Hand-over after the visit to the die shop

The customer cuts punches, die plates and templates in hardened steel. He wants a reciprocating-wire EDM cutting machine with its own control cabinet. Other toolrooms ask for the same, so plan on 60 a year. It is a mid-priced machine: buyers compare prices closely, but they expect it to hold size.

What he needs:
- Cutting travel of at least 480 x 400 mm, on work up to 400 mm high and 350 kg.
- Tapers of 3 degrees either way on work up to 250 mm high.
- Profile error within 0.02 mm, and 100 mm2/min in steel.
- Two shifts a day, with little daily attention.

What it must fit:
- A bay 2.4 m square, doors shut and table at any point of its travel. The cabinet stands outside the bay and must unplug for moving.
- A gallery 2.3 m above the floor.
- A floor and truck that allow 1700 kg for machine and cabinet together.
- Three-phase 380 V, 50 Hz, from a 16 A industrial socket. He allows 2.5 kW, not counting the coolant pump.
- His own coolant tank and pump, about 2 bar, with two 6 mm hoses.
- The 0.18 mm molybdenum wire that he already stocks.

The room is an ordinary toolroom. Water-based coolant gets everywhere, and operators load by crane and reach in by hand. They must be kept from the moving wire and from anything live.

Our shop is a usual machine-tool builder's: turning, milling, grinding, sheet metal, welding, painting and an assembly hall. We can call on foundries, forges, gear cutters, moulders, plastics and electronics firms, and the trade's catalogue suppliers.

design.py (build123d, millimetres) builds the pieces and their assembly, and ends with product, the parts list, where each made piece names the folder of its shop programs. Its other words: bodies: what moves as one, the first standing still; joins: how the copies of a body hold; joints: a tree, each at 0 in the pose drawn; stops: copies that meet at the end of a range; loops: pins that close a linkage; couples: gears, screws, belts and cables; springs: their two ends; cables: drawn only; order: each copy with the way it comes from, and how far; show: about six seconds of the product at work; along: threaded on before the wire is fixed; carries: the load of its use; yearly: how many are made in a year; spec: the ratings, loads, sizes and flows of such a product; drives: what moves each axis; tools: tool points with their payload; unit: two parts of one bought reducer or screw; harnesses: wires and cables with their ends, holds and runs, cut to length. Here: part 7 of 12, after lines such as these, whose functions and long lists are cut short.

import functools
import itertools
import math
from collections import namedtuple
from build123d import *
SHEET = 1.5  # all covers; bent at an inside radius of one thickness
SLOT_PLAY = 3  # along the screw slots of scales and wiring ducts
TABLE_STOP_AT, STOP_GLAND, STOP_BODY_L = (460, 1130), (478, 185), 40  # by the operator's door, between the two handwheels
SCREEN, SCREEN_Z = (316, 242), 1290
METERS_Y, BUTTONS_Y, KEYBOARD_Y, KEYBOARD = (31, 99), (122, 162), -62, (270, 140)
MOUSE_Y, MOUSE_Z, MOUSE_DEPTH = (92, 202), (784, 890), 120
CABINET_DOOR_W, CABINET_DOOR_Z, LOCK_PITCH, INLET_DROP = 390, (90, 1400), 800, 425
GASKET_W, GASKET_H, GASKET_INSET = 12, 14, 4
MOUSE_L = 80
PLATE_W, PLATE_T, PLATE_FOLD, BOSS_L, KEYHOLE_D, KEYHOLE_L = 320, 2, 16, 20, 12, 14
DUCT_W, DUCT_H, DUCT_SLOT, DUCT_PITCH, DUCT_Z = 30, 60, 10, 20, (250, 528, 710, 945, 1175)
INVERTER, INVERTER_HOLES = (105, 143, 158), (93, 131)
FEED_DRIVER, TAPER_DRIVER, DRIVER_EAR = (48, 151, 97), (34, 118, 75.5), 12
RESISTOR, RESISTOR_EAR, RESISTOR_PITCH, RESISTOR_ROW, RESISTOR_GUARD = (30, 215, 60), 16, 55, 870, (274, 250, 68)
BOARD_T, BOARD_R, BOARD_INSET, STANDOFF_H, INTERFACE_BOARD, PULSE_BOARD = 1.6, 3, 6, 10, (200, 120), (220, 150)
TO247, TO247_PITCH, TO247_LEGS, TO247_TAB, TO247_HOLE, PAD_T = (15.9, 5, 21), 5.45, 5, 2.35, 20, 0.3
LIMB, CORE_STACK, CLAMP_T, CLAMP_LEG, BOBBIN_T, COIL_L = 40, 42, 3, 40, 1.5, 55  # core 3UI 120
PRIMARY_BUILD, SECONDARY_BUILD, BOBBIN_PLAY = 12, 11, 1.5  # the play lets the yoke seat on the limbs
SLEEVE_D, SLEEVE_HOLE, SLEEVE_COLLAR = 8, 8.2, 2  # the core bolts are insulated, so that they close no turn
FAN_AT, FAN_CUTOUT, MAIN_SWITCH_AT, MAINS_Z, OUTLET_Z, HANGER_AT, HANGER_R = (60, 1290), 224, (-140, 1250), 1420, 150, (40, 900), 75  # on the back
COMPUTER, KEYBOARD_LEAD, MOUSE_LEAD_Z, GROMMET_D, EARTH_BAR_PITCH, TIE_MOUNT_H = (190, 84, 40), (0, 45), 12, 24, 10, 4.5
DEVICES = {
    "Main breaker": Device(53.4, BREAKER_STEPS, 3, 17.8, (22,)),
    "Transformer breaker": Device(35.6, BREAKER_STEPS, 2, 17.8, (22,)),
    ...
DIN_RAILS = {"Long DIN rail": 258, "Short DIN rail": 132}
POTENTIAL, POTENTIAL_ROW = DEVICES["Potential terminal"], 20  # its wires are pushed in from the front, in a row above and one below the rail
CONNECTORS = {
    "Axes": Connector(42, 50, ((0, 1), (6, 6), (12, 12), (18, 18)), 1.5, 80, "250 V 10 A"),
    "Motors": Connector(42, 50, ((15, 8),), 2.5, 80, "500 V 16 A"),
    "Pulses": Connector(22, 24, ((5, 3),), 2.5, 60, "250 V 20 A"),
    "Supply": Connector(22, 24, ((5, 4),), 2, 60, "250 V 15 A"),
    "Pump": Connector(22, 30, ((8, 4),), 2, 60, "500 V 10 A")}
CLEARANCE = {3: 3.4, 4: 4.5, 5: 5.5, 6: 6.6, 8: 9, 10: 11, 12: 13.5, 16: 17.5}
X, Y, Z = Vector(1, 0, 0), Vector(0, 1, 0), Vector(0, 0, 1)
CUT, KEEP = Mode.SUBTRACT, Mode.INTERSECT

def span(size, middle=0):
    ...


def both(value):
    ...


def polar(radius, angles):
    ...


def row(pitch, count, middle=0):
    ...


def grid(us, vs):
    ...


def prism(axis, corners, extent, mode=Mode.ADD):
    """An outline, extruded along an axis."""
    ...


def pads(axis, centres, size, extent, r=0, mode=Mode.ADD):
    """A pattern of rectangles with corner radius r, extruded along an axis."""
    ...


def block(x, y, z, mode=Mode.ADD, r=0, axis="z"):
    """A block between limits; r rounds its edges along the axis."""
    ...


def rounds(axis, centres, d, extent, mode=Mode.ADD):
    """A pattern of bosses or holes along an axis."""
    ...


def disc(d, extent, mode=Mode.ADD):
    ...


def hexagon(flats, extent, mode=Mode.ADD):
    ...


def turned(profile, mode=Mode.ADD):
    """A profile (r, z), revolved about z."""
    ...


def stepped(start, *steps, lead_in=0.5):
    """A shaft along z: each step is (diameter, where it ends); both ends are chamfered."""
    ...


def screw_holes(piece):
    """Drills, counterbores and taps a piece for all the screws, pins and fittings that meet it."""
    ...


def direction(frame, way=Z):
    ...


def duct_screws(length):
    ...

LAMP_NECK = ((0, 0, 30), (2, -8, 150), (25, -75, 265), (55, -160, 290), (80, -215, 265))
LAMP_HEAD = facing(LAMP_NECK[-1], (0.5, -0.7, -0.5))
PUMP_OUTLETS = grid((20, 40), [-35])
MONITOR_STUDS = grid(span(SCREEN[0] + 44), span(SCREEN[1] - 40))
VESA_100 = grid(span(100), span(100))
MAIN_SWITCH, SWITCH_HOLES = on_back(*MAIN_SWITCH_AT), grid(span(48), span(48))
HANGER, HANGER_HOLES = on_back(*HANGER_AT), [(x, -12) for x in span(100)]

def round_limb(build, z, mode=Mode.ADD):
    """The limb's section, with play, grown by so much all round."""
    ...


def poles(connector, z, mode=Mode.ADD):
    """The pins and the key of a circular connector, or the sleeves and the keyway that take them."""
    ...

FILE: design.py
def make_work_lamp():
    with BuildPart() as shade:
        turned([(0, -8), (13, -8), (15, 15), (36, 48), (38, 72), (34, 72), (34, 70), (0, 70)])
    with BuildPart() as lamp:
        with BuildLine() as neck:
            Spline(*LAMP_NECK, tangents=(Z, direction(LAMP_HEAD)))
        with BuildSketch(Plane(origin=LAMP_NECK[0])):
            Circle(8)
        sweep(path=neck.line)
        turned([(0, 0), (36, 0), (36, 4), (22, 4), (20, 14), (12, 24), (11, 36), (0, 36)])
        with Locations(LAMP_HEAD):
            add(shade.part)
        rounds("z", [(x, 0) for x in span(56)], 4.5, (0, 4), CUT)
    return lamp.part


MOTOR_L, MOTOR_D, COWL_L = 195, 134, 72


def make_drum_motor():
    fins = (22, MOTOR_L - COWL_L)
    with BuildPart() as motor:
        with BuildSketch(Plane.XY.offset(fins[0])):
            Circle(MOTOR_D / 2 - 12)
            with PolarLocations(MOTOR_D / 2 - 9, 28):
                Rectangle(14, 3)
        extrude(amount=fins[1] - fins[0])
        turned([(0, fins[1]), (MOTOR_D / 2, fins[1]), (MOTOR_D / 2, MOTOR_L, 16), (0, MOTOR_L)])
        rounds("z", [(0, 0), *[spot for ring in range(1, 5) for spot in polar(11 * ring, range(0, 360, 60 // ring))]], 8, (MOTOR_L - 12, MOTOR_L), CUT)  # grille of the fan
        block(span(74), (50, 104), (30, 106), r=6, axis="y")  # terminal box
        pads("z", grid(both(53), both(53)), (30, 30), (fins[0], 48), 6, CUT)
        disc(14.1, (fins[0], 160), CUT)
        disc(66.6, (39, 111), CUT)
        screw_holes("Drum motor")
    return motor.part


def make_drum_motor_flange():
    with BuildPart() as flange:  # IEC 71 B5
        turned([(7.05, -3.5), (54.99, -3.5), (54.99, 0), (80, 0), (80, 10, 2), (54, 10), (54, 22), (7.05, 22)])
        rounds("z", polar(65, range(45, 360, 90)), 10, (0, 10), CUT)
    return flange.part


def make_drum_motor_shaft():
    with BuildPart() as shaft:
        stepped(-30, (14, 40), (66, 110), (14, 159))
        block((0, 9), span(5), (-27, -7))
    return shaft.part


def make_lid_knob():
    with BuildPart() as knob:
        turned([(2.5, 0), (8, 0), (6, 12), (12, 16, 2), (12, 26, 5), (0, 26), (0, 11), (2.5, 11)])
    return knob.part


def make_blanking_plug():
    """Its rib is squeezed in a hole of 12."""
    with BuildPart() as plug:
        stepped(-5, (11.8, -3.5), (12.1, 0), (16, 2))
    return plug.part


def make_proximity_switch(piece, track):
    with BuildPart() as switch:
        block(span(32), span(94), (0, 12), r=2)
        rounds("z", [(0, track)], 14, (12, 13))
        screw_holes(piece)
    return switch.part


def make_oil_pump():
    with BuildPart() as pump:
        block((0, 98), span(104), (135, 143), r=8)
        block((0, 92), (-18, 48), (143, 228), r=4)
        block((0, 3), span(132), (143, 172))
        rounds("x", [(y, 160) for y in span(116)], 7, (0, 3), CUT)
        rounds("z", [(66, -35)], 24, (143, 205))
        rounds("z", PUMP_OUTLETS, 6, (135, 143), CUT)
    return pump.part


def make_oil_tank():
    with BuildPart() as tank:
        block((4, 94), span(96), (0, 135), r=10)
        block(span(30, 42), (48, 50), (35, 115), r=4, axis="y")  # level gauge
        block((7, 91), span(90), (3, 135), CUT, 7)
    return tank.part


def make_oil_filler_cap():
    with BuildPart() as cap:
        rounds("z", [(66, -35)], 32, (205, 226))
    return cap.part


def make_button_box():
    with BuildPart() as box:
        block(span(72), span(86), (0, 34), r=5)
        block(span(66), span(80), (3, 34), CUT, 3)
        screw_holes("Button box")
    return box.part


def make_button_box_lid():
    with BuildPart() as lid:
        block(span(72), span(86), (34, 62), r=5)
        fillet(lid.edges().group_by(Axis.Z)[-1], 3)
        block(span(66), span(80), (34, 59), CUT, 3)
        disc(22, (59, 62), CUT)
    return lid.part


def make_drum_button():
    with BuildPart() as button:  # 22 device
        stepped(30, (22, 62), (29, 66), (23, 69))
    return button.part


def make_push_button():
    with BuildPart() as button:  # 22 device
        stepped(-40, (22, 0), (29, 8), (23, 11))
    return button.part


def make_emergency_stop():
    with BuildPart() as button:  # 22 device
        turned([(0, -STOP_BODY_L), (11, -STOP_BODY_L), (11, 1), (14.5, 1), (14.5, 8), (10, 8), (10, 29), (20, 29), (20, 42, 5), (0, 42)])  # its head stands proud of the pocket
    return button.part


def make_monitor():
    with BuildPart() as monitor:
        pads("z", [(0, 0)], (SCREEN[0] + 20, SCREEN[1] + 20), (-40, 0), 4)
        pads("z", [(0, 0)], (SCREEN[0] + 60, SCREEN[1] + 20), (-2, 0), 4)
        pads("z", [(0, 0)], SCREEN, (0, 3), 2)
        pads("z", [(0, 0)], (SCREEN[0] - 14, SCREEN[1] - 24), (0.5, 3), mode=CUT)
        rounds("z", MONITOR_STUDS, 5.5, (-2, 0), CUT)
        rounds("z", VESA_100, 4, (-40, -30), CUT)
    return monitor.part


def make_monitor_glass():
    with BuildPart() as glass:
        pads("z", [(0, 0)], (SCREEN[0] - 17, SCREEN[1] - 27), (0.5, 2))
    return glass.part


def make_panel_meter():
    with BuildPart() as meter:  # meter 48
        block(span(45), span(45), (-40, 0))
        block(span(54), span(48), (0, 5), r=2)
        prism("y", [(-23.2, -SHEET - 0.1), (-22.5, -8), (22.5, -8), (23.2, -SHEET - 0.1)], span(10))  # spring catches
        block(span(45), span(39), (3, 5), CUT)
    return meter.part


def make_meter_dial():
    with BuildPart() as dial:
        block(span(45), span(39), (3, 4))
    return dial.part


def make_keyboard():
    with BuildPart() as keyboard:
        pads("z", [(0, 0)], KEYBOARD, (0, 10), 5)
        pads("z", grid(row(18.5, 14), row(21, 6)), (16, 18), (10, 14))
        rounds("z", [(x, 0) for x in span(200)], 4, (0, 6), CUT)
        rounds("z", [KEYBOARD_LEAD], GROMMET_D + 6, (0, 4), CUT)
    return keyboard.part


def make_mouse_pad():
    with BuildPart() as pad:
        block(span(MOUSE_DEPTH - 12), span(MOUSE_Y[1] - MOUSE_Y[0] - 8), (0, 1), r=4)
    return pad.part


def make_mouse():
    with BuildPart() as mouse:
        block(span(MOUSE_L), span(56), (0, 30), r=24)
        fillet(mouse.edges().group_by(Axis.Z)[-1], 18)
    return mouse.part


def mirrored(half):
    return half + [(-u, v) for u, v in half[::-1]]


def make_duct(length, windows=()):
    side, top = DUCT_W / 2, DUCT_H - SHEET
    slots = [x for x in row(DUCT_PITCH, int(length // DUCT_PITCH)) if all(abs(x - window) > DUCT_W - 7 for window in windows)]
    with BuildPart() as duct:
        prism("x", mirrored([(side, 0), (side, top - 5.5), (side - 2, top - 4.5), (side - 1.4, top), (side - 3.2, top), (side - 3.2, top - 5.5), (side - SHEET, top - 6.5), (side - SHEET, SHEET)]), span(length))
        pads("z", [(x, 0) for x in slots], (DUCT_SLOT, DUCT_W), (8, top), mode=CUT)
        if windows:  # fingers are broken out where ducts meet
            pads("z", [(x, 0) for x in windows], (DUCT_W, DUCT_W), (SHEET, top), mode=CUT)
        pads("z", [(x, 0) for x in duct_screws(length)], (CLEARANCE[4] + SLOT_PLAY, CLEARANCE[4]), (0, SHEET), CLEARANCE[4] / 2, CUT)
    return duct.part


def make_duct_cover(length):
    side, top = DUCT_W / 2, DUCT_H - SHEET
    with BuildPart() as cover:
        prism("x", mirrored([(side - 1.35, top), (side - 1.9, top - 4), (side, top - 4), (side, DUCT_H)]), span(length))
    return cover.part


def make_din_rail(piece):
    with BuildPart() as rail:
        prism("x", mirrored([(13.5, 0), (13.5, 6.5), (17.5, 6.5), (17.5, 7.5), (12.5, 7.5), (12.5, 1)]), span(DIN_RAILS[piece]))
        screw_holes(piece)
    return rail.part


def rail_housing(piece, screwed=True):
    """A housing that clips on the top-hat rail, with the wells of its clamping screws; gives the level of its front."""
    width, steps, poles, pitch, tiers = DEVICES[piece]
    for height, depth in steps:
        block(span(width), span(height), (2, depth), r=0.6)
    block(span(width), span(32), (0, 7.5), CUT)
    block(span(width), span(35.2), (6.3, 7.5), CUT)
    for height, depth in steps[:len(tiers) * screwed]:
        d = min(pitch - 1.5, 7 if len(tiers) == 1 else 4)
        rounds("z", grid(row(pitch, poles), span(height - d - 2)), d, (depth - 3, depth), CUT)
    return steps[-1][1]


def make_breaker(piece):
    with BuildPart() as breaker:
        front = rail_housing(piece)
        block(span(DEVICES[piece].width - 5), (2, 9), (front - 2, front + 7), r=1.5, axis="x")
    return breaker.part


def make_contactor():
    with BuildPart() as contactor:
        front = rail_housing("Contactor")
        block(span(22), span(12), (front - 2, front), CUT)
        block(span(8), span(6), (front - 2, front))
    return contactor.part


def make_motor_protector():
    with BuildPart() as protector:
        front = rail_housing("Motor protector")
        pads("z", [(x, -8) for x in span(19)], (16, 18), (front, front + 5), 2)
        rounds("z", [(-10, 12)], 11, (front - 1.5, front), CUT)
    return protector.part


def make_power_supply(piece):
    width, ((height, _),) = DEVICES[piece][:2]
    with BuildPart() as supply:
        rail_housing(piece)
        for y in both(height / 2):
            pads("y", [(0, z) for z in row(7, 10, 52)], (width - 12, 3), span(3, y), mode=CUT)
    return supply.part


def make_slim_relay(piece):
    with BuildPart() as relay:
        front = rail_housing(piece)
        rounds("z", [(-5, y) for y in row(8, 3)], 3, (front, front + 0.5))
    return relay.part


def make_lift_relay():
    with BuildPart() as relay:
        front = rail_housing("Lift relay")
        block(span(5), span(33), (DEVICES["Lift relay"].steps[1][1], front + 2), r=1, axis="x")
    return relay.part


def make_potential_terminal():
    with BuildPart() as terminal:
        front = rail_housing("Potential terminal", screwed=False)
        pads("z", [(0, y) for middle in both(POTENTIAL_ROW) for y in row(POTENTIAL.pitch, POTENTIAL.poles, middle)], (5, 4), (front - 10, front), mode=CUT)
    return terminal.part


def make_end_stop():
    with BuildPart() as stop:
        rail_housing("End stop")
    return stop.part


def make_inverter():
    width, height, depth = INVERTER
    with BuildPart() as inverter:
        pads("z", [(0, 0)], (width, height), (0, 4), 3)
        pads("z", [(x, 0) for x in row(8, 10)], (2, height), (4, 55))
        pads("z", [(0, 0)], (width, height), (55, depth), 3)
        pads("z", grid(span(width), span(height)), (26, 26), (4, depth), 6, CUT)  # room for the screws
        block(span(56), (0, 52), (depth, depth + 3), r=3)
        block(span(42), (32, 46), (depth + 2, depth + 3), CUT)
        rounds("z", [(x, 15) for x in row(17, 3)], 11, (depth + 3, depth + 5))
        screw_holes("Inverter")
    return inverter.part


def make_driver(piece, size):
    width, length, depth = size
    with BuildPart() as driver:
        block(span(width), span(length), (0, 3), r=2)
        block(span(width), span(length - 2 * DRIVER_EAR), (3, depth))
        pads("y", [(width / 2, z) for z in row(8, int(depth // 8) - 1, depth / 2 + 2)], (width / 2, 5), span(length), mode=CUT)
        block(span(8), span(22, 4), (depth - 2, depth), CUT)  # switches for current and steps
        screw_holes(piece)
    return driver.part


def make_earth_bar():
    with BuildPart() as bar:
        block(span(14 * EARTH_BAR_PITCH), span(10), (0, 3))
        block(span(12 * EARTH_BAR_PITCH), span(10), (3, 22))
        rounds("z", [(x, 0) for x in row(EARTH_BAR_PITCH, 12)], 7, (22, 25))
        screw_holes("Earth bar")
    return bar.part


def make_lift_capacitor():
    with BuildPart() as capacitor:
        block(span(47), span(24), (0, 34), r=2)
        block(span(12), (-26, 0), (0, 3), r=3)
        screw_holes("Lift capacitor")
    return capacitor.part


def make_weld_boss():
    with BuildPart() as boss:
        disc(14, (-BOSS_L, 0))
        disc(6, (-15, 0), CUT)
    return boss.part


def make_standoff():
    with BuildPart() as standoff:
        hexagon(5.5, (0, STANDOFF_H))
        disc(3, (-6, 0))
        disc(3, (STANDOFF_H - 6, STANDOFF_H), CUT)
    return standoff.part


def make_rectifier():
    with BuildPart() as rectifier:
        block(span(80), span(40), (0, 5), r=4)
        block(span(54), span(40), (5, 27), r=2)
        rounds("z", [(x, -13) for x in row(16, 3)] + [(x, 13) for x in span(16)], 8, (24, 27), CUT)
        screw_holes("Rectifier")
    return rectifier.part


def make_power_transistor():
    width, thickness, height = TO247
    with BuildPart() as transistor:
        block(span(width), (TO247_TAB - thickness, TO247_TAB), (TO247_LEGS, TO247_LEGS + height))
        pads("z", [(x, 0) for x in row(TO247_PITCH, 3)], (2.4, 1.5), (0, TO247_LEGS))
        rounds("z", [(x, 0) for x in row(TO247_PITCH, 3)], 1.4, (-3, 0))
        rounds("y", [(0, TO247_HOLE)], 3.6, span(2 * thickness), CUT)
    return transistor.part


def make_thermal_pad():
    with BuildPart() as pad:
        block(span(TO247[0] + 4), (TO247_TAB, TO247_TAB + PAD_T), (TO247_LEGS - 2, TO247_LEGS + TO247[2] + 2))
        screw_holes("Thermal pad")
    return pad.part


def make_power_resistor(piece):
    width, length, height = RESISTOR
    with BuildPart() as resistor:
        block(span(width), span(length + 2 * RESISTOR_EAR), (0, 2), r=3)
        block(span(width), span(length), (2, height))
        pads("y", grid(span(width), row(8, 6, height / 2 + 2)), (4, 3), span(length), mode=CUT)
        screw_holes(piece)
    return resistor.part


def make_bobbin():
    with BuildPart() as bobbin:
        round_limb(BOBBIN_T + PRIMARY_BUILD + 3, span(3 * LIMB - BOBBIN_PLAY))
        for side in (-1, 1):
            block(span(3 * LIMB), span(3 * LIMB), (side * BOBBIN_T, side * (BOBBIN_T + COIL_L)), CUT)
        round_limb(BOBBIN_T, span(3 * LIMB - BOBBIN_PLAY))
        round_limb(0, span(3 * LIMB), CUT)
    return bobbin.part


def make_bolt_sleeve():
    length = CORE_STACK + 2 * CLAMP_T - 1
    with BuildPart() as sleeve:
        stepped(-length, (SLEEVE_D, 0), (14, SLEEVE_COLLAR), lead_in=0.3)
        disc(6.2, (-length, SLEEVE_COLLAR), CUT)
    return sleeve.part


def make_terminal_strip():
    with BuildPart() as strip:
        block(span(100), span(22), (0, 5), r=2)
        block(span(76), span(22), (5, 18))
        rounds("z", grid(row(12, 6), span(11)), 7, (14, 18), CUT)
        screw_holes("Terminal strip")
    return strip.part


def make_control_transformer():
    with BuildPart() as transformer:
        block(span(120), span(92), (0, 2), r=4)
        block(span(120), span(52), (2, 102))
        block(span(78), span(92), (23, 81), r=18)
        block(span(60), span(30), (102, 124), r=1)
        rounds("z", [(x, -8) for x in row(10, 5)], 6, (120, 124), CUT)
        screw_holes("Control transformer")
    return transformer.part


def make_door_gasket():
    width, height = CABINET_DOOR_W - 2 * GASKET_INSET, CABINET_DOOR_Z[1] - CABINET_DOOR_Z[0] - 2 * GASKET_INSET
    with BuildPart() as gasket:  # the frame presses it in by 1.5
        pads("z", [(0, 0)], (width, height), (-GASKET_H, 0), GASKET_W + 2)
        pads("z", [(0, 0)], (width - 2 * GASKET_W, height - 2 * GASKET_W), (-GASKET_H, 0), 2, CUT)
    return gasket.part


def filter_housing(depth):
    """A grille that snaps into a square cut-out, with the room for its mat."""
    pads("z", [(0, 0)], (FAN_CUTOUT + 31, FAN_CUTOUT + 31), (0, 12), 8)
    pads("z", [(0, 0)], (FAN_CUTOUT - 1, FAN_CUTOUT - 1), (-depth, 0), 4)
    prism("y", mirrored([(FAN_CUTOUT / 2 - 0.5, -10), (FAN_CUTOUT / 2 + 0.5, -SHEET - 0.1)]), span(120))  # spring catches
    pads("z", [(0, 0)], (FAN_CUTOUT - 8, FAN_CUTOUT - 8), (3 - depth, 8), 4, CUT)
    pads("z", grid(span(108), row(12, 17)), (102, 7), (8, 12), mode=CUT)

def make_inlet_filter():
    with BuildPart() as inlet:  # drawn without its mat
        filter_housing(20)
        pads("z", grid(span(108), row(12, 17)), (102, 9), (-20, -17), mode=CUT)
    return inlet.part


def make_filter_fan():
    with BuildPart() as fan:
        filter_housing(45)
        disc(180, (-100, -45))
        disc(172, (-97, -42), CUT)
        for d in range(172, 70, -18):  # finger guard
            disc(d, (-100, -97), CUT)
            disc(d - 14, (-100, -97))
        for size in ((178, 6), (6, 178)):
            pads("z", [(0, 0)], size, (-100, -96))
        disc(68, (-100, -50))
        with Locations(*[Rot(0, 0, 72 * k) * Pos(56, 0, -70) * Rot(35, 0, 0) for k in range(5)]):
            Box(54, 46, 2)
    return fan.part


def make_main_switch():
    with BuildPart() as switch:
        block(span(58), span(58), (-48 - SHEET, -SHEET), r=4)
        rounds("z", SWITCH_HOLES, 4, (-10, 0), CUT)
        rounds("z", grid(row(14, 3), span(46)), 7, (-48 - SHEET, -46), CUT)
        disc(8.1, (-20, 0), CUT)
    return switch.part


def make_main_switch_plate():
    with BuildPart() as plate:
        block(span(64), span(64), (0, 3), r=4)
        disc(8.1, (0, 3), CUT)
        screw_holes("Main switch plate")
    return plate.part


def make_main_switch_knob():
    with BuildPart() as knob:
        stepped(-19, (8, 3), (52, 14))
        block(span(52), span(12), (14, 34), r=5)
        rounds("y", [(x, 24) for x in span(28)], 8, span(12), CUT)  # for padlocks
    return knob.part


def make_computer():
    length, width, height = COMPUTER
    with BuildPart() as computer:
        block(span(116), span(116), (0, 2), r=4)
        block(span(length), span(width), (2, height), r=3)
        pads("z", [(x, 0) for x in row(8, 22)], (5, width), (height - 8, height), mode=CUT)
        screw_holes("Computer")
    return computer.part


def make_grommet():
    bore, groove, lip = row(2, 3, GROMMET_D / 2)
    with BuildPart() as grommet:  # drawn without the membrane that closes round the lead
        turned([(bore, 1.5), (lip, 1.5, 1), (lip, 0), (groove, 0), (groove, -SHEET), (lip, -SHEET), (lip, -SHEET - 1.5, 1), (bore, -SHEET - 1.5)])
    return grommet.part


def make_tie_mount():
    with BuildPart() as tie:
        block(span(19), span(19), (0, 1.5), r=2)
        block(span(9), span(8), (1.5, TIE_MOUNT_H))
        block(span(5), span(8), (1.5, 3.2), CUT)
    return tie.part


def make_earth_weld_stud():
    with BuildPart() as stud:
        stepped(0, (14, 2), (6, 12))
    return stud.part


def make_plug(name, live=False):
    """A cable plug has pins, or sleeves if it is live. Its coupling nut is drawn in one with it."""
    connector = CONNECTORS[name]
    barrel, length = connector.barrel, connector.plug_l
    with BuildPart() as plug:
        stepped(8, (barrel + 8, 28), (barrel + 2, length - 26), (barrel + 8, length - 16), (barrel // 3 + 10, length))
        disc(barrel, (8, 20), CUT)
        if live:
            disc(barrel - 5.2, (9, 20))
            poles(connector, (9, 20), CUT)
        else:
            poles(connector, (11, 20))
    return plug.part


def make_mains_plug():
    with BuildPart() as plug:  # IEC 60309, 16 A, 3P+E
        stepped(0, (49, 37), (58, 50), (52, 110), (30, 130), lead_in=1)
        disc(44, (0, 36), CUT)
        rounds("z", polar(10.75, range(0, 360, 90)), 5, (1, 36))
    return plug.part


def make_lead_hanger():
    with BuildPart() as hanger:
        turned([(0, 0), (HANGER_R, 0), (HANGER_R, 68), (HANGER_R + 20, 68), (HANGER_R + 20, 70), (HANGER_R - 2, 70), (HANGER_R - 2, 2), (0, 2)])
        block(span(3 * HANGER_R), (-25, 2 * HANGER_R), (0, 70), KEEP)
        rounds("z", HANGER_HOLES, CLEARANCE[5], (0, 2), CUT)
    return hanger.part
